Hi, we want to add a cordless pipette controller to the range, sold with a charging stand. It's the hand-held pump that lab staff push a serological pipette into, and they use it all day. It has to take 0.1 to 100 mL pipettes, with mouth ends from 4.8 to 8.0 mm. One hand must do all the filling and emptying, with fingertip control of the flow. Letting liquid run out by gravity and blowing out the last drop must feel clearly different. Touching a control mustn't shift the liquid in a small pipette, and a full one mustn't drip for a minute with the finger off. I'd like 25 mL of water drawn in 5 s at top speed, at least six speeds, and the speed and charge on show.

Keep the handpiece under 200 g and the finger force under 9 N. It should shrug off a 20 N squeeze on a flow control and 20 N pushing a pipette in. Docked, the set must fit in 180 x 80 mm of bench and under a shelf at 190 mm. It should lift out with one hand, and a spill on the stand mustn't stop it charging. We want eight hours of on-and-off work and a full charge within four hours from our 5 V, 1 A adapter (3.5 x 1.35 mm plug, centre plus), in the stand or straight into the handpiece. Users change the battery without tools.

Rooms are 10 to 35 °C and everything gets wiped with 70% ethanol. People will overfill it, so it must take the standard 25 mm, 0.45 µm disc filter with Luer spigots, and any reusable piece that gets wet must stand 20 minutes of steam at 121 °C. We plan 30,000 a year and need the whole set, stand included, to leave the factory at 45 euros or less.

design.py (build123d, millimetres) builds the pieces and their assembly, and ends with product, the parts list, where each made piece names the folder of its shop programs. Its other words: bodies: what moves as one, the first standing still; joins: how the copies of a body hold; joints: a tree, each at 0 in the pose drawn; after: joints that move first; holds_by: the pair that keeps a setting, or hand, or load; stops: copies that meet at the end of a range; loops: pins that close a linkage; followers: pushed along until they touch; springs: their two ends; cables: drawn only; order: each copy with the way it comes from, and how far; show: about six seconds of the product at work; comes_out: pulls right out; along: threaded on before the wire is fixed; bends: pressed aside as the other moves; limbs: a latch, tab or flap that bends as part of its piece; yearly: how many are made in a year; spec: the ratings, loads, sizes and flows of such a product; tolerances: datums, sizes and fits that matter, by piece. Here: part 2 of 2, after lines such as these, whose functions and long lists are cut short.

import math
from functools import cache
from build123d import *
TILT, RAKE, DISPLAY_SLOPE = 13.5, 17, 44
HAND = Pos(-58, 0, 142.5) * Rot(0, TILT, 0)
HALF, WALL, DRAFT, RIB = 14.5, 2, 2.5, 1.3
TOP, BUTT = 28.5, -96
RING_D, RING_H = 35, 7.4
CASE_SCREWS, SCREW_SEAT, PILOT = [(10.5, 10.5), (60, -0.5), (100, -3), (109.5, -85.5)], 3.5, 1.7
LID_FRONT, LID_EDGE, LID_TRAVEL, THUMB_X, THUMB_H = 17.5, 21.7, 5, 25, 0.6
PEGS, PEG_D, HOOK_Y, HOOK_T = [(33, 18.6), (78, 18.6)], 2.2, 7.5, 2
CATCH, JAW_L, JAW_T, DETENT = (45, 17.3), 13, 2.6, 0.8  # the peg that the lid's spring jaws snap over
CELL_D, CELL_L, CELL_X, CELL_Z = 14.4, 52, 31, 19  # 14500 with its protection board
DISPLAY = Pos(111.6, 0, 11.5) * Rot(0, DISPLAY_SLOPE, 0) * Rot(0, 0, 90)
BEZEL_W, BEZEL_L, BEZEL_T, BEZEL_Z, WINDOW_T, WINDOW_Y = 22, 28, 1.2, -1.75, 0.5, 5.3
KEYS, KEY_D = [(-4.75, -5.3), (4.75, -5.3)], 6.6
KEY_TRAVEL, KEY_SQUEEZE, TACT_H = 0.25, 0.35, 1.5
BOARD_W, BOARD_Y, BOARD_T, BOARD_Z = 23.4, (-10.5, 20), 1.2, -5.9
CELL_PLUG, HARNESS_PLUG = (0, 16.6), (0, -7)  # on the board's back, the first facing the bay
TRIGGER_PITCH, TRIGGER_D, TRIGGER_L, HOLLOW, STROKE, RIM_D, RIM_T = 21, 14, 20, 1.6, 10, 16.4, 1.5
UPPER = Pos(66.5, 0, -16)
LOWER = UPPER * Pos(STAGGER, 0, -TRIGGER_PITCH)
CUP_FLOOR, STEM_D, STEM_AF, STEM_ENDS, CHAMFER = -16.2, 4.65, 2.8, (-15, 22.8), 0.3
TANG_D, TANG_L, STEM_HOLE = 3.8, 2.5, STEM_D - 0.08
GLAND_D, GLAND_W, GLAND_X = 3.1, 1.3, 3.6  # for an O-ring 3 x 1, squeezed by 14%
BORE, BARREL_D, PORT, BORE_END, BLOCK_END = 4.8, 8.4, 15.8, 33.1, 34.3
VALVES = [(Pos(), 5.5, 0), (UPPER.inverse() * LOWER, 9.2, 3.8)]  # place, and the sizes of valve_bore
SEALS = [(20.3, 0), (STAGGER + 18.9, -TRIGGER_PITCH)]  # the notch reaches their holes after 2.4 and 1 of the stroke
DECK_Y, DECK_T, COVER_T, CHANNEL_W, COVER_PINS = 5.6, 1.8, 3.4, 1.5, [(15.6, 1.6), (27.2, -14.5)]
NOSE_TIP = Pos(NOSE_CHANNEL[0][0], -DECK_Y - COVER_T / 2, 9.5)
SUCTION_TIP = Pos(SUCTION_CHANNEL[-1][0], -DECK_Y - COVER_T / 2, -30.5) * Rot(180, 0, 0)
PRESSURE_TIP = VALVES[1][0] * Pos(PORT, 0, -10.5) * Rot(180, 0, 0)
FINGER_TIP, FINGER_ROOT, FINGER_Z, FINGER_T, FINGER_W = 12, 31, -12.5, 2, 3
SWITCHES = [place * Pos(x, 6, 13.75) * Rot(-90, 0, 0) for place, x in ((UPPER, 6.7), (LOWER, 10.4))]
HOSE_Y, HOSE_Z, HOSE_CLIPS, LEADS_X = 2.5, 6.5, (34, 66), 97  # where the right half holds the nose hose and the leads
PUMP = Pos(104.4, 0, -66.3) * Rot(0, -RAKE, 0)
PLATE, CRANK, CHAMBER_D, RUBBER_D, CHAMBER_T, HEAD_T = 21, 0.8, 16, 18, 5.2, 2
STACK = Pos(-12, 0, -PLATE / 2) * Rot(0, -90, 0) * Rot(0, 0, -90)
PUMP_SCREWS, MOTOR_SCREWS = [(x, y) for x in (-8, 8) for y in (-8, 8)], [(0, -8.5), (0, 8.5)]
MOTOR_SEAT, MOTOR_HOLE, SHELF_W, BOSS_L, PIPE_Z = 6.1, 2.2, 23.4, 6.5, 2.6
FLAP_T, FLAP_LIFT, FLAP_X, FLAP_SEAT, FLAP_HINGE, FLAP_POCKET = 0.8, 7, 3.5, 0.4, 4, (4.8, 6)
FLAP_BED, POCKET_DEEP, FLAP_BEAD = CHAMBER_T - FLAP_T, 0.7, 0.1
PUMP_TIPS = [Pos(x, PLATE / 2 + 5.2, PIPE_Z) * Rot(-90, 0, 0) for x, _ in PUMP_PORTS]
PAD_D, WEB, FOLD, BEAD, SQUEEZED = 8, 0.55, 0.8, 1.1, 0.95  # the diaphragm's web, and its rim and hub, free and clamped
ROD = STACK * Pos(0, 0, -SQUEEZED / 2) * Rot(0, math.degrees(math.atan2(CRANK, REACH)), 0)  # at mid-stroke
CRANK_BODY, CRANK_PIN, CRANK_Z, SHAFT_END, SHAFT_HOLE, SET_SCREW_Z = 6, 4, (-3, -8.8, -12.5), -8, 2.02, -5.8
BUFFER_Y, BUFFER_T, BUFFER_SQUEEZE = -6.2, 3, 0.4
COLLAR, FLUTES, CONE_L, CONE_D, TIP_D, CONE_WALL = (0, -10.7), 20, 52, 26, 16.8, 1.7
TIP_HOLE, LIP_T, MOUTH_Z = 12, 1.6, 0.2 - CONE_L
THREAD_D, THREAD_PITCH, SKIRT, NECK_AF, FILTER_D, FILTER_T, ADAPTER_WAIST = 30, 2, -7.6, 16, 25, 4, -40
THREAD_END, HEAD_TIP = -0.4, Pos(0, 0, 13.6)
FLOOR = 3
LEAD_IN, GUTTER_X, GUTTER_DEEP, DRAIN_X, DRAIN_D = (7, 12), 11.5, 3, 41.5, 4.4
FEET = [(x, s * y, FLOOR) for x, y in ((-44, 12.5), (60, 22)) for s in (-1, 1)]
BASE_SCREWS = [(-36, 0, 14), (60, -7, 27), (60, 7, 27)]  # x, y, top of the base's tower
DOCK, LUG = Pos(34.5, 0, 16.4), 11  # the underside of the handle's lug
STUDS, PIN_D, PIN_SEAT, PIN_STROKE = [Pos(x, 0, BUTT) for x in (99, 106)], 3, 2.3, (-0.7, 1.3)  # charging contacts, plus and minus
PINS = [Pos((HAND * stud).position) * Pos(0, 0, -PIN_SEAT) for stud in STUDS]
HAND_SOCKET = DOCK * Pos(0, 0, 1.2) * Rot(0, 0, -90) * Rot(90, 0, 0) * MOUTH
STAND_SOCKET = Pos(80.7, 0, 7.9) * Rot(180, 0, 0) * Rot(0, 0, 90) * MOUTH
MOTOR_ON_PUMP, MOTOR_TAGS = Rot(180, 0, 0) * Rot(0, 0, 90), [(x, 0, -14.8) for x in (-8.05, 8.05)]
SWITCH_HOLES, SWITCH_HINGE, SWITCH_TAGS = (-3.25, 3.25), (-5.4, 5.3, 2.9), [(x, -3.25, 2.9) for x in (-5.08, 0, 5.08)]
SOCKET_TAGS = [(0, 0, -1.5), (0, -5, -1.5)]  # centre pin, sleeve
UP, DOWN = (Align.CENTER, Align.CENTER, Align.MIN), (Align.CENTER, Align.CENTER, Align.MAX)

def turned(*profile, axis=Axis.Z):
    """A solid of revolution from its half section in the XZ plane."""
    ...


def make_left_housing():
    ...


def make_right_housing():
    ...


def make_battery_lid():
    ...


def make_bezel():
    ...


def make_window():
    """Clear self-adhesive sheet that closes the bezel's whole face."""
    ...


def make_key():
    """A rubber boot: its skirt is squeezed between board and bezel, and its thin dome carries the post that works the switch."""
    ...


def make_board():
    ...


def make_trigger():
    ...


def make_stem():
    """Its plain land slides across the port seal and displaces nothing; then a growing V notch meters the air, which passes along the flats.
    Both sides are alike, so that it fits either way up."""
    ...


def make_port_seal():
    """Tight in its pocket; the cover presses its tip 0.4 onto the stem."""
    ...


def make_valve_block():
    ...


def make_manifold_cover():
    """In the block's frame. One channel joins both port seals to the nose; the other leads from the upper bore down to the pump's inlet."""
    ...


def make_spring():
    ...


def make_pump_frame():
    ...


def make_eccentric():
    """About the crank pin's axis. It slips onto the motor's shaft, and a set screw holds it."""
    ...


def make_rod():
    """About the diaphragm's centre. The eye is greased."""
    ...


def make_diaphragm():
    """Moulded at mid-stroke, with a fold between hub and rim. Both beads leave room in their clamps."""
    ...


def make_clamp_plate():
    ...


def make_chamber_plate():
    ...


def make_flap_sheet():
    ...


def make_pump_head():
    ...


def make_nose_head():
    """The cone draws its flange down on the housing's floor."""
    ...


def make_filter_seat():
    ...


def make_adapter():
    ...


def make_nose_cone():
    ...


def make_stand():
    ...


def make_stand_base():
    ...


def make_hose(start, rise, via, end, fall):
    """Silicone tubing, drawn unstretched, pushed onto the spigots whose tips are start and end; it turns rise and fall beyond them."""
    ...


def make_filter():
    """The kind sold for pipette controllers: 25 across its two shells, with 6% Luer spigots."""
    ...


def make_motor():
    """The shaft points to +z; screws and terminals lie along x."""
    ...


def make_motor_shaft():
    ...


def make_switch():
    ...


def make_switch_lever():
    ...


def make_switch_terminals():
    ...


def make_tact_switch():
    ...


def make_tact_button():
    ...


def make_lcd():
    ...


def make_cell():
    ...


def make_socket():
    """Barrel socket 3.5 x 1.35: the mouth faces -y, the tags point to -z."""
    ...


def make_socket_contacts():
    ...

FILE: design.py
def make_pin_barrel():
    return turned((0, -9.5), (0.6, -9.5), (0.6, -7), (PIN_D / 2, -7), (PIN_D / 2, 0), (2, 0), (2, 0.5), (0.92, 0.5), (0.92, PIN_STROKE[0] - 2.2), (0, PIN_STROKE[0] - 2.2))


def make_pin_plunger():
    centre = PIN_SEAT - 0.9 / math.cos(math.radians(TILT))
    with BuildPart() as plunger:
        with Locations((0, 0, centre)):
            Sphere(0.9)
            Cylinder(0.9, centre + 2.2, align=DOWN)
    return plunger.part


def make_stud(play=0):
    """The wall of the butt lies in its waist."""
    r, waist, low, high = 2 + play, 1.2 + play, 0.8 + play, WALL + 0.15 - play
    return turned((0, -play), (r, -play), (r, low), (waist, low), (waist, high), (r, high), (r, 2.9), (0.6, 2.9), (0.6, 4.5), (0, 4.5))


def make_screw(d, length, head, high):
    return turned((0, -length), (0.2, -length), (d / 2, 0.8 * d - length), (d / 2, 0), (head / 2, 0), (head / 2, high, high / 2), (0, high))


def make_motor_screw():
    return turned((0, -5), (1, -5), (1, 0), (2, 0), (2, 1.6, 0.8), (0, 1.6))


def make_set_screw():
    return turned((0, -2.5), (0.75, -2.5), (1, -2.25), (1, 0), (0, 0))


def make_washer():
    return turned((1.1, 0), (2.5, 0), (2.5, 0.5), (1.1, 0.5))


def make_diaphragm_screw():
    return turned((0, -8), (0.6, -8), (1, -7), (1, -1), (2, 0), (0, 0))


def make_o_ring():
    with BuildPart() as seal:
        Torus(2, 0.5)
    return seal.part


def make_foot(d, high):
    return turned((0, -high), (0.42 * d, -high, 1), (d / 2, 0), (0, 0))


ALONG = Rot(0, 90, 0)
PLATES = HAND * PUMP * STACK
CRANK_PLACE = HAND * PUMP * Rot(0, 0, 90) * Pos(CRANK, 0, 0)
ON_BOARD = HAND * DISPLAY * Pos(0, 0, BOARD_Z + BOARD_T)

if __name__ == "__main__":
    trigger, stem, spring, o_ring, key, foot, socket = make_trigger(), make_stem(), make_spring(), make_o_ring(), make_key(), make_foot(10, FLOOR), make_socket()
    switch, lever, terminals, tact, button, contacts = make_switch(), make_switch_lever(), make_switch_terminals(), make_tact_switch(), make_tact_button(), make_socket_contacts()
    screw, motor_screw, washer = make_screw(2.2, 13, 4.2, 1.8), make_motor_screw(), make_washer()
    seal, barrel, plunger, stud = make_port_seal(), make_pin_barrel(), make_pin_plunger(), make_stud()
    inlet, outlet = [PUMP * STACK * Pos(0, 0, CHAMBER_T) * tip for tip in PUMP_TIPS]
    suction = make_hose(UPPER * SUCTION_TIP, 3.5, [], inlet, 4.5)
    pressure = make_hose(UPPER * PRESSURE_TIP, 3, [], outlet, 5)
    nose_hose = make_hose(UPPER * NOSE_TIP, HOSE_Z - (UPPER * NOSE_TIP).position.Z, [(x, HOSE_Y, HOSE_Z) for x in (71, 24)] + [(15, 0, 21)], HEAD_TIP, 7.4)
    assembly = Compound(children=[
        Pos() * make_stand(),  # Stand-1
        Pos() * make_stand_base(),  # Stand base-1
        *[Pos(p) * foot for p in FEET],  # Foot
        *[place * barrel for place in PINS],  # Contact pin
        *[place * plunger for place in PINS],  # Contact plunger
        *[HAND * place * stud for place in STUDS],  # Contact stud
        STAND_SOCKET * socket,  # Charging socket-1
        HAND_SOCKET * socket,  # Charging socket-2
        *[place * contacts for place in (STAND_SOCKET, HAND_SOCKET)],  # Socket contacts
        HAND * make_left_housing(),  # Left housing-1
        HAND * make_right_housing(),  # Right housing-1
        HAND * make_battery_lid(),  # Battery lid-1
        HAND * Pos(CELL_X, 0, CELL_Z) * ALONG * make_cell(),  # Cell-1
        HAND * DISPLAY * Pos(0, 0, BEZEL_Z) * make_bezel(),  # Bezel-1
        HAND * DISPLAY * Pos(0, 0, BEZEL_Z + BEZEL_T) * make_window(),  # Window-1
        *[HAND * DISPLAY * Pos(x, y, BEZEL_Z) * key for x, y in KEYS],  # Key
        HAND * DISPLAY * Pos(0, 0, BOARD_Z) * make_board(),  # Board-1
        ON_BOARD * make_lcd(),  # LCD-1
        *[ON_BOARD * Pos(p) * tact for p in KEYS],  # Tact switch
        *[ON_BOARD * Pos(p) * button for p in KEYS],  # Tact button
        HAND * UPPER * make_valve_block(),  # Valve block-1
        HAND * UPPER * make_manifold_cover(),  # Manifold cover-1
        *[HAND * UPPER * Pos(x, -DECK_Y, z) * Rot(-90, 0, 0) * seal for x, z in SEALS],  # Port seal
        *[HAND * place * trigger for place in (UPPER, LOWER)],  # Trigger
        *[HAND * place * stem for place in (UPPER, LOWER)],  # Valve stem
        *[HAND * place * Pos(GLAND_X, 0, 0) * ALONG * o_ring for place in (UPPER, LOWER)],  # O-ring
        *[HAND * place * Pos(CUP_FLOOR, 0, 0) * ALONG * spring for place in (UPPER, LOWER)],  # Return spring
        *[HAND * place * switch for place in SWITCHES],  # Microswitch
        *[HAND * place * lever for place in SWITCHES],  # Switch lever
        *[HAND * place * terminals for place in SWITCHES],  # Switch terminals
        HAND * PUMP * make_pump_frame(),  # Pump frame-1
        HAND * PUMP * MOTOR_ON_PUMP * make_motor(),  # Motor-1
        HAND * PUMP * MOTOR_ON_PUMP * make_motor_shaft(),  # Motor shaft-1
        *[HAND * PUMP * Pos(x, y, -2.5) * washer for x, y in MOTOR_SCREWS],  # Spring washer
        *[HAND * PUMP * Pos(x, y, -2.5) * Rot(180, 0, 0) * motor_screw for x, y in MOTOR_SCREWS],  # Motor screw
        CRANK_PLACE * make_eccentric(),  # Eccentric-1
        CRANK_PLACE * Pos(3.5 - CRANK, 0, SET_SCREW_Z) * ALONG * make_set_screw(),  # Set screw-1
        HAND * PUMP * ROD * make_rod(),  # Pump rod-1
        PLATES * Pos(0, 0, -SQUEEZED / 2) * make_diaphragm(),  # Diaphragm-1
        HAND * PUMP * ROD * Pos(0, 0, SQUEEZED / 2) * make_clamp_plate(),  # Clamp plate-1
        HAND * PUMP * ROD * Pos(0, 0, SQUEEZED / 2 + 1.45) * make_diaphragm_screw(),  # Diaphragm screw-1
        PLATES * make_chamber_plate(),  # Chamber plate-1
        PLATES * Pos(0, 0, FLAP_BED) * make_flap_sheet(),  # Flap sheet-1
        PLATES * Pos(0, 0, CHAMBER_T) * make_pump_head(),  # Pump head-1
        PLATES * Pos(0, BUFFER_Y, CHAMBER_T + HEAD_T) * Rot(180, 0, 0) * make_foot(8, BUFFER_T),  # Pump buffer-1
        *[PLATES * Pos(x, y, CHAMBER_T + HEAD_T) * screw for x, y in PUMP_SCREWS],  # Screw
        *[HAND * Pos(x, SCREW_SEAT, z) * Rot(-90, 0, 0) * screw for x, z in CASE_SCREWS],  # Screw
        *[Pos(x, y, z - SCREW_SEAT) * Rot(180, 0, 0) * screw for x, y, z in BASE_SCREWS],  # Screw
        HAND * suction,  # Suction hose-1
        HAND * pressure,  # Pressure hose-1
        HAND * nose_hose,  # Nose hose-1
        HAND * make_nose_head(),  # Nose head-1
        HAND * make_filter_seat(),  # Filter seat-1
        HAND * Pos(0, 0, SKIRT + FILTER_T / 2) * make_filter(),  # Filter-1
        HAND * make_adapter(),  # Pipette adapter-1
        HAND * make_nose_cone(),  # Nose cone-1
    ])


def spot(place, x=0, y=0, z=0):
    return [round(v, 3) for v in (place * Pos(x, y, z)).position]


def way(place, x, y, z):
    return [round(v, 5) for v in ((place * Pos(x, y, z)).position - place.position).normalized()]


def many(name, first, last):
    return [f"{name}-{k}" for k in range(first, last + 1)]


def put(copies, towards=None, travel=40, **more):
    return {"put": [copies] if isinstance(copies, str) else copies, **({"from": towards, "travel": travel} if towards else {}), **more}


def made(name, material, finish, **more):
    return {name: {"folder": name.lower().replace(" ", "_"), "material": material, "finish": finish, **more}}


def wire(colour, body, *points):
    headings = [(Vector(b) - Vector(a)).normalized() for a, b in zip([points[0], *points], [*points[1:], points[-1]])]
    return {"d": 0.9, "finish": f"{colour} plastic", "through": [[body, p, list(h)] for p, h in zip(points, headings)]}


def lead(colour, pad, *points):
    """From a plug on the board's back, by way of points in the handpiece, to a terminal."""
    return wire(colour, "hand", spot(BOARD_BACK, *pad), spot(BOARD_BACK, *pad, -4), *[spot(HAND, *p) for p in points[:-1]], points[-1])


BOARD_BACK = HAND * DISPLAY * Pos(0, 0, BOARD_Z)
BACK, FORE, NOSE, LEFT, RIGHT, OVER, UNDER = way(HAND, 1, 0, 0), way(HAND, -1, 0, 0), way(HAND, 0, 0, -1), [0, -1, 0], [0, 1, 0], [0, 0, 1], [0, 0, -1]
STACKED, SHAFT, FACE, ON_ROD = way(PLATES, 0, 0, 1), way(HAND * PUMP, 0, 0, -1), way(ON_BOARD, 0, 0, 1), way(HAND * PUMP * ROD, 0, 0, 1)
NOSE_TURNS = 360 * 4
WHITE, SLATE = "#f4f4f2 plastic", "#28303f plastic"
MOTOR, MICROSWITCH = "small brushed DC motor 300, 3.7 V, 4300 rpm", "subminiature microswitch with lever, roller, 13 x 6, 3 A, PCB"
SOCKET = "DC barrel socket 3.5 x 1.35, for boards, 12 V 1 A"
TACT = "tactile switch 5.2 x 5.2 x 1.5, surface mount, 1.6 N"
POGO = "spring-loaded contact pin 3 x 10, knurled, with flange and solder tail, stroke 2, 0.3 N, 2 A"
TUBING = {"bought": "silicone tubing 3 x 5", "material": "silicone", "finish": "white rubber", "flexible": True}
thread = lambda male: [{"male": male, "d": THREAD_D, "pitch": THREAD_PITCH, "from": [0, 0, SKIRT if male else COLLAR[1] + 2], "to": [0, 0, THREAD_END if male else COLLAR[0]]}]
pin = lambda k: (HARNESS_PLUG[0] + k - 4.5, HARNESS_PLUG[1] + 1.3)
past_valves = lambda y: [(101, y, 2.5), (94.5, y, -2), (93, y, -10), (93, y, -22), (LEADS_X, y, -30), (LEADS_X, y, -43.5)]

product = {
    "name": "Cordless pipette controller with charging stand",
    "yearly": 30000,
    "pieces": {
        **made("Stand", "ABS", WHITE), **made("Stand base", "ABS", WHITE),
        **made("Left housing", "ABS", WHITE), **made("Right housing", "ABS", WHITE), **made("Battery lid", "ABS", SLATE),
        **made("Bezel", "PC", "#6d6f7e plastic"), **made("Window", "PC", "clear"), **made("Key", "silicone", "#a3a6b8 plastic"), **made("Trigger", "acetal (POM)", SLATE),
        **made("Valve block", "ABS", WHITE), **made("Manifold cover", "ABS", WHITE), **made("Valve stem", "acetal (POM)", WHITE), **made("Port seal", "rubber NBR", "black rubber"),
        **made("Pump frame", "ABS", "black plastic"), **made("Chamber plate", "ABS", "black plastic"), **made("Pump head", "ABS", "black plastic"),
        **made("Pump rod", "acetal (POM)", WHITE), **made("Clamp plate", "acetal (POM)", WHITE),
        **made("Diaphragm", "silicone", "white rubber"), **made("Flap sheet", "silicone", "white rubber"),
        **made("Nose head", "PP", WHITE, threads=thread(True)), **made("Nose cone", "PP", SLATE, threads=thread(False)),
        **made("Filter seat", "silicone", "white rubber"), **made("Pipette adapter", "silicone", "white rubber"),
        "Eccentric": {"folder": "eccentric", "material": "brass C360", "finish": "brass"},
        "Return spring": {"folder": "return_spring", "material": "stainless steel 304", "finish": "stainless steel"},
        "Board": {"folder": "board", "material": "FR4", "finish": "green"},  # its controller needs firmware, which is left out
        "Foot": {"bought": "FOOT 10x3"}, "Pump buffer": {"bought": "FOOT 8x3"},
        "O-ring": {"bought": "ORING 3x1", "material": "rubber NBR"},  # the stock 70 Shore A
        "Screw": {"bought": "TAPPING 2.2x13"},
        "Motor screw": {"bought": "ISO7045 M2x5"}, "Spring washer": {"bought": "DIN137 M2"}, "Set screw": {"bought": "ISO4026 M2x2.5"},
        "Diaphragm screw": {"bought": "countersunk thread-forming screw 2 x 8", "material": "stainless steel 304", "finish": "stainless steel", "grams": 0.2,
                            "threads": [{"male": True, "d": 2, "pitch": -0.9, "from": [0, 0, -1], "to": [0, 0, -8]}]},
        "Motor": {"bought": MOTOR, "material": "steel", "finish": "zinc steel", "grams": 21.6,
                  "threads": [{"male": False, "d": 2, "pitch": 0.4, "from": [y, x, 0], "to": [y, x, -3]} for x, y in MOTOR_SCREWS]},
        "Motor shaft": {"bought": MOTOR, "material": "steel", "finish": "steel", "grams": 0.24},
        "Microswitch": {"bought": MICROSWITCH, "material": "pbt", "finish": "black plastic", "grams": 0.45},
        "Switch lever": {"bought": MICROSWITCH, "material": "stainless steel 301", "finish": "stainless steel", "grams": 0.2},
        "Switch terminals": {"bought": MICROSWITCH, "material": "brass", "finish": "silver-plated", "grams": 0.07},
        "Tact switch": {"bought": TACT, "material": "pa6", "finish": "black plastic", "grams": 0.08},
        "Tact button": {"bought": TACT, "material": "brass", "finish": "brass", "grams": 0.02},
        "LCD": {"bought": "segment LCD glass with blue LED backlight, 1 digit and charge bars, 10 pins at 2, 18.6 x 11.6, 3 V", "material": "glass", "finish": "#9b9c9e plastic", "grams": 1.6},
        "Cell": {"bought": "lithium-ion cell 14500, 3.6 V 700 mAh, with protection board, 10k thermistor and three-pin plug", "material": "steel", "finish": "blue plastic", "grams": 21},
        "Charging socket": {"bought": SOCKET, "material": "pbt", "finish": "black plastic", "grams": 0.41},
        "Socket contacts": {"bought": SOCKET, "material": "brass, nickel-plated", "finish": "nickel", "grams": 0.16},
        "Contact pin": {"bought": POGO, "material": "brass, gold-plated", "finish": "gold", "grams": 0.35},
        "Contact plunger": {"bought": POGO, "material": "brass, gold-plated", "finish": "gold", "grams": 0.08},
        "Contact stud": {"bought": "contact stud 4 x 4.5 with waist and solder tail, for spring-loaded pins, 2 A", "material": "brass, gold-plated", "finish": "gold", "grams": 0.23},
        "Filter": {"bought": "disc filter 25 mm, 0.45 um PTFE membrane in PP", "material": "PP", "finish": WHITE, "grams": 2},
        "Suction hose": {**TUBING, "grams": 0.45}, "Pressure hose": {**TUBING, "grams": 0.45}, "Nose hose": {**TUBING, "grams": 1.8},
    },
    "tolerances": {  # bore and groove keep the O-ring's squeeze between 10 and 18%; shank and socket keep the stem tight in its trigger
        "Valve block": {"features": [{"at": spot(place, 13, BORE / 2), "size": [-0.04, 0.04]} for place, _, _ in VALVES]},
        "Valve stem": {"features": [{"at": [x, d / 2, 0], "size": [-0.04, 0.04]} for x, d in ((GLAND_X, GLAND_D), (-9, STEM_D))]},
        "Trigger": {"features": [{"at": [-9, STEM_HOLE / 2, 0], "size": [-0.08, 0]}]},
    },
    "bodies": {
        "stand": ["Stand-1"],
        "hand": ["Right housing-1", "Left housing-1", "Charging socket-2", "Socket contacts-2", *many("Contact stud", 1, 2), "Cell-1", "Bezel-1", "Window-1", "Board-1", "LCD-1",
                 "Tact switch-1", "Tact switch-2", "Switch terminals-1", "Switch terminals-2", "Valve block-1", *many("Port seal", 1, 2), "Pump buffer-1",
                 "Manifold cover-1", "Return spring-1", "Return spring-2", "Microswitch-1", "Microswitch-2", "Pump frame-1", "Motor-1", *many("Motor screw", 1, 2),
                 *many("Spring washer", 1, 2), "Diaphragm-1", "Chamber plate-1", "Flap sheet-1", "Pump head-1", *many("Screw", 1, 8), "Suction hose-1", "Pressure hose-1", "Nose hose-1",
                 "Nose head-1", "Filter seat-1"],
        "fill trigger": ["Trigger-1", "Valve stem-1", "O-ring-1"],
        "empty trigger": ["Trigger-2", "Valve stem-2", "O-ring-2"],
        "fill lever": ["Switch lever-1"], "empty lever": ["Switch lever-2"],
        "slower key": ["Key-1", "Tact button-1"], "faster key": ["Key-2", "Tact button-2"],  # only a key's dome and post move
        "plus pin": ["Contact plunger-1"], "minus pin": ["Contact plunger-2"],
        "crank": ["Motor shaft-1", "Eccentric-1", "Set screw-1"],
        "rod": ["Pump rod-1", "Clamp plate-1", "Diaphragm screw-1"],
        "cone": ["Nose cone-1", "Pipette adapter-1"], "filter": ["Filter-1"], "lid": ["Battery lid-1"],
    },
    "joins": [
        *[[foot, "Stand base-1", "glue"] for foot in many("Foot", 1, 4)],
        ["Window-1", "Bezel-1", "glue"], ["Pump buffer-1", "Pump head-1", "glue"],
        *[[barrel, "Stand-1", "press"] for barrel in many("Contact pin", 1, 2)],
        *[[part, "Board-1", "solder"] for part in ("LCD-1", "Tact switch-1", "Tact switch-2")],
        ["Manifold cover-1", "Valve block-1", "glue"],  # solvent cement
        *[[f"{piece}-{k}", other, "press"] for k in (1, 2) for piece, other in (("Valve stem", f"Trigger-{k}"), ("Port seal", "Valve block-1"))],
        # the hoses are stretched over their spigots; seat and adapter are rubber, squeezed in and pulled out by hand for cleaning
        *[[f"{hose} hose-1", end, "press"] for hose, *ends in (("Suction", "Manifold cover-1", "Pump head-1"), ("Pressure", "Valve block-1", "Pump head-1"),
                                                                 ("Nose", "Manifold cover-1", "Nose head-1")) for end in ends],
        ["Filter seat-1", "Nose head-1", "press"], ["Pipette adapter-1", "Nose cone-1", "press"],
    ],
    "joints": [
        {"name": "dock", "type": "slide", "on": "stand", "moves": "hand", "at": spot(DOCK), "axis": OVER, "range": [0, 60], "comes_out": True},
        *[{"name": f"{pole} contact", "type": "slide", "on": "stand", "moves": f"{pole} pin", "at": spot(place), "axis": OVER, "range": list(PIN_STROKE)}
          for pole, place in zip(("plus", "minus"), PINS)],
        *[{"name": name, "type": "slide", "on": "hand", "moves": f"{name} trigger", "at": spot(HAND * place), "axis": BACK, "range": [0, STROKE]}
          for name, place in (("fill", UPPER), ("empty", LOWER))],
        *[{"name": f"{name} switch", "type": "hinge", "on": "hand", "moves": f"{name} lever", "at": spot(HAND * place, *SWITCH_HINGE), "axis": LEFT, "range": [0, 10.5]}
          for name, place in zip(("fill", "empty"), SWITCHES)],
        *[{"name": name, "type": "slide", "on": "hand", "moves": f"{name} key", "at": spot(ON_BOARD, x, y), "axis": way(ON_BOARD, 0, 0, -1), "range": [0, KEY_TRAVEL]}
          for name, (x, y) in zip(("slower", "faster"), KEYS)],
        {"name": "motor", "type": "hinge", "on": "hand", "moves": "crank", "at": spot(HAND * PUMP), "axis": SHAFT},
        {"name": "crank pin", "type": "hinge", "on": "crank", "moves": "rod", "at": spot(CRANK_PLACE, 0, 0, -PLATE / 2), "axis": SHAFT},
        {"name": "nose", "type": "screw", "on": "hand", "moves": "cone", "at": spot(HAND), "axis": NOSE, "pitch": THREAD_PITCH, "range": [0, NOSE_TURNS], "comes_out": True},
        {"name": "filter", "type": "slide", "on": "hand", "moves": "filter", "at": spot(HAND), "axis": NOSE, "range": [0, 8], "comes_out": True,
         "after": {"nose": NOSE_TURNS}, "holds_by": ["Filter seat-1", "Filter-1"]},
        {"name": "lid", "type": "slide", "on": "hand", "moves": "lid", "at": spot(HAND, PEGS[0][0], 0, PEGS[0][1]), "axis": BACK, "range": [0, LID_TRAVEL],
         "holds_by": ["Battery lid-1", "Left housing-1"]},  # held in both halves; at the end of its travel it lifts off
    ],
    "stops": [
        {"joint": "dock", "at": 0, "between": ["Left housing-1", "Stand-1"]},
        *[{"joint": name, "at": at, "between": [f"Trigger-{k}", other]} for k, name in ((1, "fill"), (2, "empty"))
          for at, other in ((0, "Left housing-1"), (STROKE, "Valve block-1"))],
        *[{"joint": name, "at": KEY_TRAVEL, "between": [f"Tact button-{k}", f"Tact switch-{k}"]} for k, name in ((1, "slower"), (2, "faster"))],
        {"joint": "nose", "at": 0, "between": ["Nose cone-1", "Left housing-1"]},
        {"joint": "filter", "at": 0, "between": ["Filter-1", "Filter seat-1"]},
        *[{"joint": "lid", "at": at, "between": ["Battery lid-1", "Left housing-1"]} for at in (0, LID_TRAVEL)],
    ],
    "loops": [{"between": ["hand", "rod"], "type": "slot", "at": spot(HAND * PUMP * ROD), "axis": SHAFT, "along": STACKED}],
    "limbs": [{"name": "check", "of": "Valve block-1", "box": [[FINGER_TIP - 0.5, -2, FINGER_Z - 1.3], [FINGER_ROOT - 2, 2, FINGER_Z + FINGER_T + 0.5]],
               "at": spot(HAND * UPPER, FINGER_ROOT - 2, 0, FINGER_Z + FINGER_T / 2), "axis": RIGHT, "range": [0, 2.8]},
              *[{"name": f"{side} jaw", "of": "Battery lid-1", "box": [[CATCH[0] - 4, y - HOOK_T, CATCH[1] - 5], [CATCH[0] + JAW_L - 0.2, y + HOOK_T, CATCH[1] - 0.2]],
                 "at": spot(HAND, CATCH[0] + JAW_L - 0.2, y, CATCH[1] - (PEG_D + JAW_T) / 2), "axis": LEFT, "range": [0, 3.5]}
                for side, y in (("Left", -HOOK_Y - HOOK_T / 2), ("Right", HOOK_Y + HOOK_T / 2))],
              *[{"name": name, "of": "Flap sheet-1", "box": [[x - 2, FLAP_HINGE - FLAP_POCKET[1] + 0.4, -0.5], [x + 2, FLAP_HINGE - 0.3, FLAP_T + 0.5]],
                 "at": spot(PLATES, x, FLAP_HINGE - 0.3, FLAP_BED + FLAP_T / 2), "axis": way(PLATES, x, 0, 0), "range": [0, FLAP_LIFT]}
                for name, x in (("inlet flap", FLAP_X), ("outlet flap", -FLAP_X))]],  # the air lifts them, once in each turn of the motor
    "followers": [
        {"joint": "fill switch", "between": ["Switch lever-1", "Trigger-1"], "toward": -1},
        {"joint": "empty switch", "between": ["Switch lever-2", "Trigger-2"], "toward": -1},
        *[{"joint": f"{pole} contact", "between": [f"Contact plunger-{k}", f"Contact stud-{k}"], "toward": 1} for k, pole in ((1, "plus"), (2, "minus"))],
        {"joint": "check", "between": ["check", "Trigger-2"], "toward": -1},
        *[{"joint": f"{side} jaw", "between": [f"{side} jaw", f"{side} housing-1"], "toward": -1} for side in ("Left", "Right")],
    ],
    "bends": [["Diaphragm-1", "Pump rod-1"], ["Diaphragm-1", "Clamp plate-1"]],
    "springs": [{"copy": f"Return spring-{k}", "from": [f"{name} trigger", spot(HAND * place, CUP_FLOOR)], "to": ["hand", spot(HAND * place, RIM_T + STROKE)]}
                for k, name, place in ((1, "fill", UPPER), (2, "empty", LOWER))],
    "cables": [  # the wires at the board end in two plugs, and are soldered at their other ends
        *[wire(colour, "hand", *[spot(BOARD_BACK, CELL_PLUG[0] + side, CELL_PLUG[1] + y, z) for y, z in ((-2, 0), (2, -1.5), (7, -2))],
               spot(HAND, 87, 3 * side, 21), spot(HAND, 88, 4 * side, 15), spot(HAND, CELL_X + CELL_L, 2 * side, CELL_Z)) for colour, side in (("red", -1), ("black", 0), ("white", 1))],
        *[lead(colour, pin(k), *past_valves(y), (108.5, y, -48), (114.5, y, -67), (120, y / 2, -82), spot(HAND_SOCKET, *tag))
          for colour, k, y, tag in (("red", 1, 9, SOCKET_TAGS[0]), ("black", 2, 10, SOCKET_TAGS[1]))],
        *[wire(colour, "hand", spot(HAND_SOCKET, *tag), spot(HAND, 121, y, -91), spot(HAND, 113, y, -91.5), spot(HAND * place, 1, y / 2, 4.3), spot(HAND * place, 0, 0, 4))
          for colour, y, tag, place in zip(("red", "black"), (-5, 5), SOCKET_TAGS, STUDS)],
        *[lead(colour, pin(k), *past_valves(y), spot(HAND * PUMP * MOTOR_ON_PUMP, *tag))
          for colour, k, y, tag in (("red", 3, 8, MOTOR_TAGS[0]), ("blue", 4, 7, MOTOR_TAGS[1]))],
        *[lead("yellow", pin(5 + k), (100, 9, 3 + k), (82 - 4 * k, 9, 5 + k), spot(HAND * SWITCHES[0], *SWITCH_TAGS[1 - k])) for k in (0, 1)],
        *[lead("green", pin(7 + k), (100, 5.6, 2 + k), (91 - k, 5.6, -3), (88 - k, 5.6, -16), (86 - 3 * k, 5.4, -19.8), spot(HAND * SWITCHES[1], *SWITCH_TAGS[1 - k])) for k in (0, 1)],
        *[wire(colour, "stand", spot(STAND_SOCKET, *tag), [68, y / 4, 15], [54, y / 4, 9], [DRAIN_X, y, 8], [28, y / 2, 8], spot(place, 0, 0, -9))
          for colour, y, tag, place in zip(("red", "black"), (-6, 6), SOCKET_TAGS, PINS)],
    ],
    "order": [
        {"group": "rod", "steps": [put("Pump rod-1"), put("Diaphragm-1", ON_ROD), put("Clamp plate-1", ON_ROD), put("Diaphragm screw-1", ON_ROD)]},
        {"group": "drive", "steps": [put(["Motor-1", "Motor shaft-1"]), put("Eccentric-1", SHAFT), put("Set screw-1", RIGHT)]},
        {"group": "pump", "steps": [
            put("Pump frame-1"), put("@rod", STACKED), put("@drive", [-v for v in SHAFT]), put(many("Spring washer", 1, 2), SHAFT), put(many("Motor screw", 1, 2), SHAFT),
            put("Chamber plate-1", STACKED), put("Flap sheet-1", STACKED), put("Pump head-1", STACKED), put(many("Screw", 1, 4), STACKED), put("Pump buffer-1", STACKED)]},
        *[{"group": f"plunger {k}", "steps": [put(f"Valve stem-{k}"), put(f"O-ring-{k}", in_place="opened"), put(f"Trigger-{k}", FORE)]} for k in (1, 2)],
        {"group": "valve", "steps": [put("Valve block-1"), put(many("Port seal", 1, 2), LEFT), put("Manifold cover-1", LEFT), put(many("Return spring", 1, 2), FORE),
                                     put("@plunger 1", FORE), put("@plunger 2", FORE)]},
        {"group": "display", "steps": [put("Board-1"), *[put([f"Tact switch-{k}", f"Tact button-{k}"], FACE) for k in (1, 2)], put("LCD-1", FACE),
                                       put("Key-1", FACE), put("Key-2", FACE), put("Bezel-1", FACE), put("Window-1", FACE)]},
        {"group": "cone", "steps": [put("Nose cone-1"), put("Pipette adapter-1", [-v for v in NOSE], 60)]},
        {"group": "handpiece", "steps": [
            put("Right housing-1"), *[put([f"Microswitch-{k}", f"Switch lever-{k}", f"Switch terminals-{k}"], LEFT) for k in (1, 2)],
            put(["Charging socket-2", "Socket contacts-2"], LEFT), put(many("Contact stud", 1, 2), LEFT), put("@pump", LEFT),
            put("@valve", LEFT), put("Nose head-1", LEFT),
            put(["Suction hose-1", "Pressure hose-1", "Nose hose-1"], in_place="threaded"),  # bent by hand and pushed onto their spigots
            put("@display", LEFT), put("Left housing-1", LEFT), put(many("Screw", 5, 8), RIGHT),
            put("Cell-1", [-v for v in NOSE]), put("Battery lid-1", path=[[LID_TRAVEL * v for v in BACK], [-30 * v for v in NOSE]]),
            put("Filter seat-1", NOSE), put("Filter-1", NOSE), put("@cone", NOSE)]},
        {"group": "cradle", "steps": [put("Stand-1"), *[put([f"Contact pin-{k}", f"Contact plunger-{k}"], OVER, 70) for k in (1, 2)]]},
        put("Stand base-1"), put(["Charging socket-1", "Socket contacts-1"], OVER), put("@cradle", OVER, 40),
        put(many("Screw", 9, 11), UNDER), put(many("Foot", 1, 4), UNDER),
        put("@handpiece", OVER, 80),
    ],
    "show": [
        {"move": {"dock": 60}, "seconds": 1.2}, {"move": {"faster": KEY_TRAVEL}, "seconds": 0.2}, {"move": {"faster": 0}, "seconds": 0.2},
        {"move": {"fill": STROKE}, "seconds": 0.5}, {"move": {"motor": 1080}, "seconds": 0.8, "steady": True}, {"move": {"fill": 0}, "seconds": 0.4},
        {"move": {"empty": 5}, "seconds": 0.6}, {"move": {"empty": STROKE}, "seconds": 0.4}, {"move": {"motor": 2160}, "seconds": 0.8, "steady": True},
        {"move": {"empty": 0}, "seconds": 0.4}, {"move": {"dock": 0}, "seconds": 1},
    ],
    "spec": {
        "volts": 3.6, "watts": 0.3, "run_hours": 8,  # charged from a 5 V, 1 A adapter. The mean of intermittent work: it takes 0.5 W while it pumps
        "rpm": 4300,  # without load: about 2800 while it pumps
        "bar": 0.3, "range_c": [10, 35], "mates": [["Pipette adapter-1", "nose"]],
        "wetted": ["Pipette adapter-1", "Filter-1"],  # only after an overfill
        "meets": ["water", "ethanol", "autoclave"],  # only cone, adapter and seat are steamed
        "loads": [{"on": "Nose cone-1", "newtons": 20, "way": [-v for v in NOSE], "at": spot(HAND, 0, 0, -CONE_L)},
                  {"joint": "fill", "newtons": 20}, {"joint": "empty", "newtons": 20}],
        "flows": [
            {"of": "air", "bar": 0.3, "in": spot(HAND, 0, 0, 4 - CONE_L), "out": spot(PLATES, FLAP_X, 8, CHAMBER_T + PIPE_Z),
             "open": {"fill": STROKE}, "shut": {"fill": 0}, "bore": 1},
            {"of": "air", "bar": 0.3, "in": spot(PLATES, -FLAP_X, 8, CHAMBER_T + PIPE_Z), "out": spot(HAND, 0, 0, 4 - CONE_L),
             "open": {"empty": STROKE}, "shut": {"empty": 0}, "bore": 1},
            {"of": "air", "bar": 0.3, "in": spot(PLATES, FLAP_X, 8, CHAMBER_T + PIPE_Z), "out": spot(PLATES, -FLAP_X, 8, CHAMBER_T + PIPE_Z),
             "open": {"inlet flap": FLAP_LIFT, "outlet flap": FLAP_LIFT}, "shut": {"inlet flap": 0, "outlet flap": 0}, "bore": 0.4},
        ],

        "acts": [
            {"act": "lift", "joint": "dock", "from": 0, "to": 60, "grip": "Left housing-1", "at": spot(HAND, 85, -HALF, -25),
             "by": ["weight", "springs of the contact pins"], "curve": [[0, 0.9], [1.3, 1.1], [1.4, 1.5], [60, 1.5]], "source": "worked"},
            {"act": "key press", "joint": "faster", "from": 0, "to": KEY_TRAVEL, "grip": "Key-2", "at": spot(HAND * DISPLAY, *KEYS[1], 1.1), "hold": "Left housing-1",
             "by": ["snap dome of the tactile switch", "dome of the key"], "curve": [[0, 0], [0.15, 2], [0.22, 1.5], [KEY_TRAVEL, 2.6]], "source": "worked"},
            {"act": "fit a pipette", "mate": "serological pipette", "from": 0, "to": 18, "grip": "Pipette adapter-1", "at": spot(HAND, 0, 0, MOUTH_Z), "hold": "Nose cone-1",
             "by": ["stretch and friction of the silicone ribs"], "curve": [[0, 0], [6, 0], [12, 7], [18, 16]], "source": "worked"},
            {"act": "fill", "joint": "fill", "from": 0, "to": STROKE, "grip": "Trigger-1", "at": spot(HAND * UPPER, HOLLOW - TRIGGER_L), "hold": "Left housing-1",
             "by": ["Return spring-1", ["O-ring-1", "Valve block-1"], ["Port seal-1", "Valve stem-1"], "roller lever of the microswitch"],
             "curve": [[0, 4.9], [1.2, 5.4], [1.8, 6.8], [3, 6.7], [6.5, 7.3], [8, 6.9], [STROKE, 7.3]], "source": "worked"},
            {"act": "drain, then blow out past the check", "joint": "empty", "from": 0, "to": STROKE, "grip": "Trigger-2",
             "at": spot(HAND * LOWER, HOLLOW - TRIGGER_L), "hold": "Left housing-1",
             "by": ["Return spring-2", ["O-ring-2", "Valve block-1"], ["Port seal-2", "Valve stem-2"], ["Trigger-2", "Valve block-1"], "roller lever of the microswitch"],
             "curve": [[0, 4.9], [4.5, 5.9], [5.3, 7.8], [5.7, 7.4], [7, 6.9], [8.5, 7], [STROKE, 7.3]], "source": "worked"},
            {"act": "pull the pipette", "mate": "serological pipette", "from": 18, "to": 0, "grip": "Pipette adapter-1", "at": spot(HAND, 0, 0, MOUTH_Z), "hold": "Nose cone-1",
             "by": ["friction of the silicone ribs"], "curve": [[18, 12], [12, 5], [6, 0], [0, 0]], "source": "worked"},
            {"act": "unscrew the nose cone", "joint": "nose", "from": 0, "to": NOSE_TURNS, "grip": "Nose cone-1", "at": spot(HAND, 0, -RING_D / 2, -6), "hold": "Left housing-1",
             "by": [["Nose cone-1", "Left housing-1"], ["Pipette adapter-1", "Filter-1"], ["Nose cone-1", "Nose head-1"]], "curve": [[0, 250], [20, 60], [120, 30], [NOSE_TURNS, 15]], "source": "worked"},
            {"act": "pull the filter", "joint": "filter", "from": 0, "to": 8, "grip": "Filter-1", "at": spot(HAND, 0, -FILTER_D / 2, SKIRT + 1.5), "hold": "Left housing-1",
             "by": [["Filter seat-1", "Filter-1"]], "curve": [[0, 0], [0.3, 14], [4, 6], [8, 0]], "source": "worked"},
            {"act": "slide off the battery lid", "joint": "lid", "from": 0, "to": LID_TRAVEL, "grip": "Battery lid-1", "at": spot(HAND, THUMB_X, 0, TOP + THUMB_H), "hold": "Left housing-1",
             "by": [["Battery lid-1", "Left housing-1"], ["Battery lid-1", "Right housing-1"]],
             "curve": [[0, 0], [0.5, 8], [1.3, 2], [3, 0.2], [LID_TRAVEL, 0.1]], "source": "worked"},
        ],
    },
}
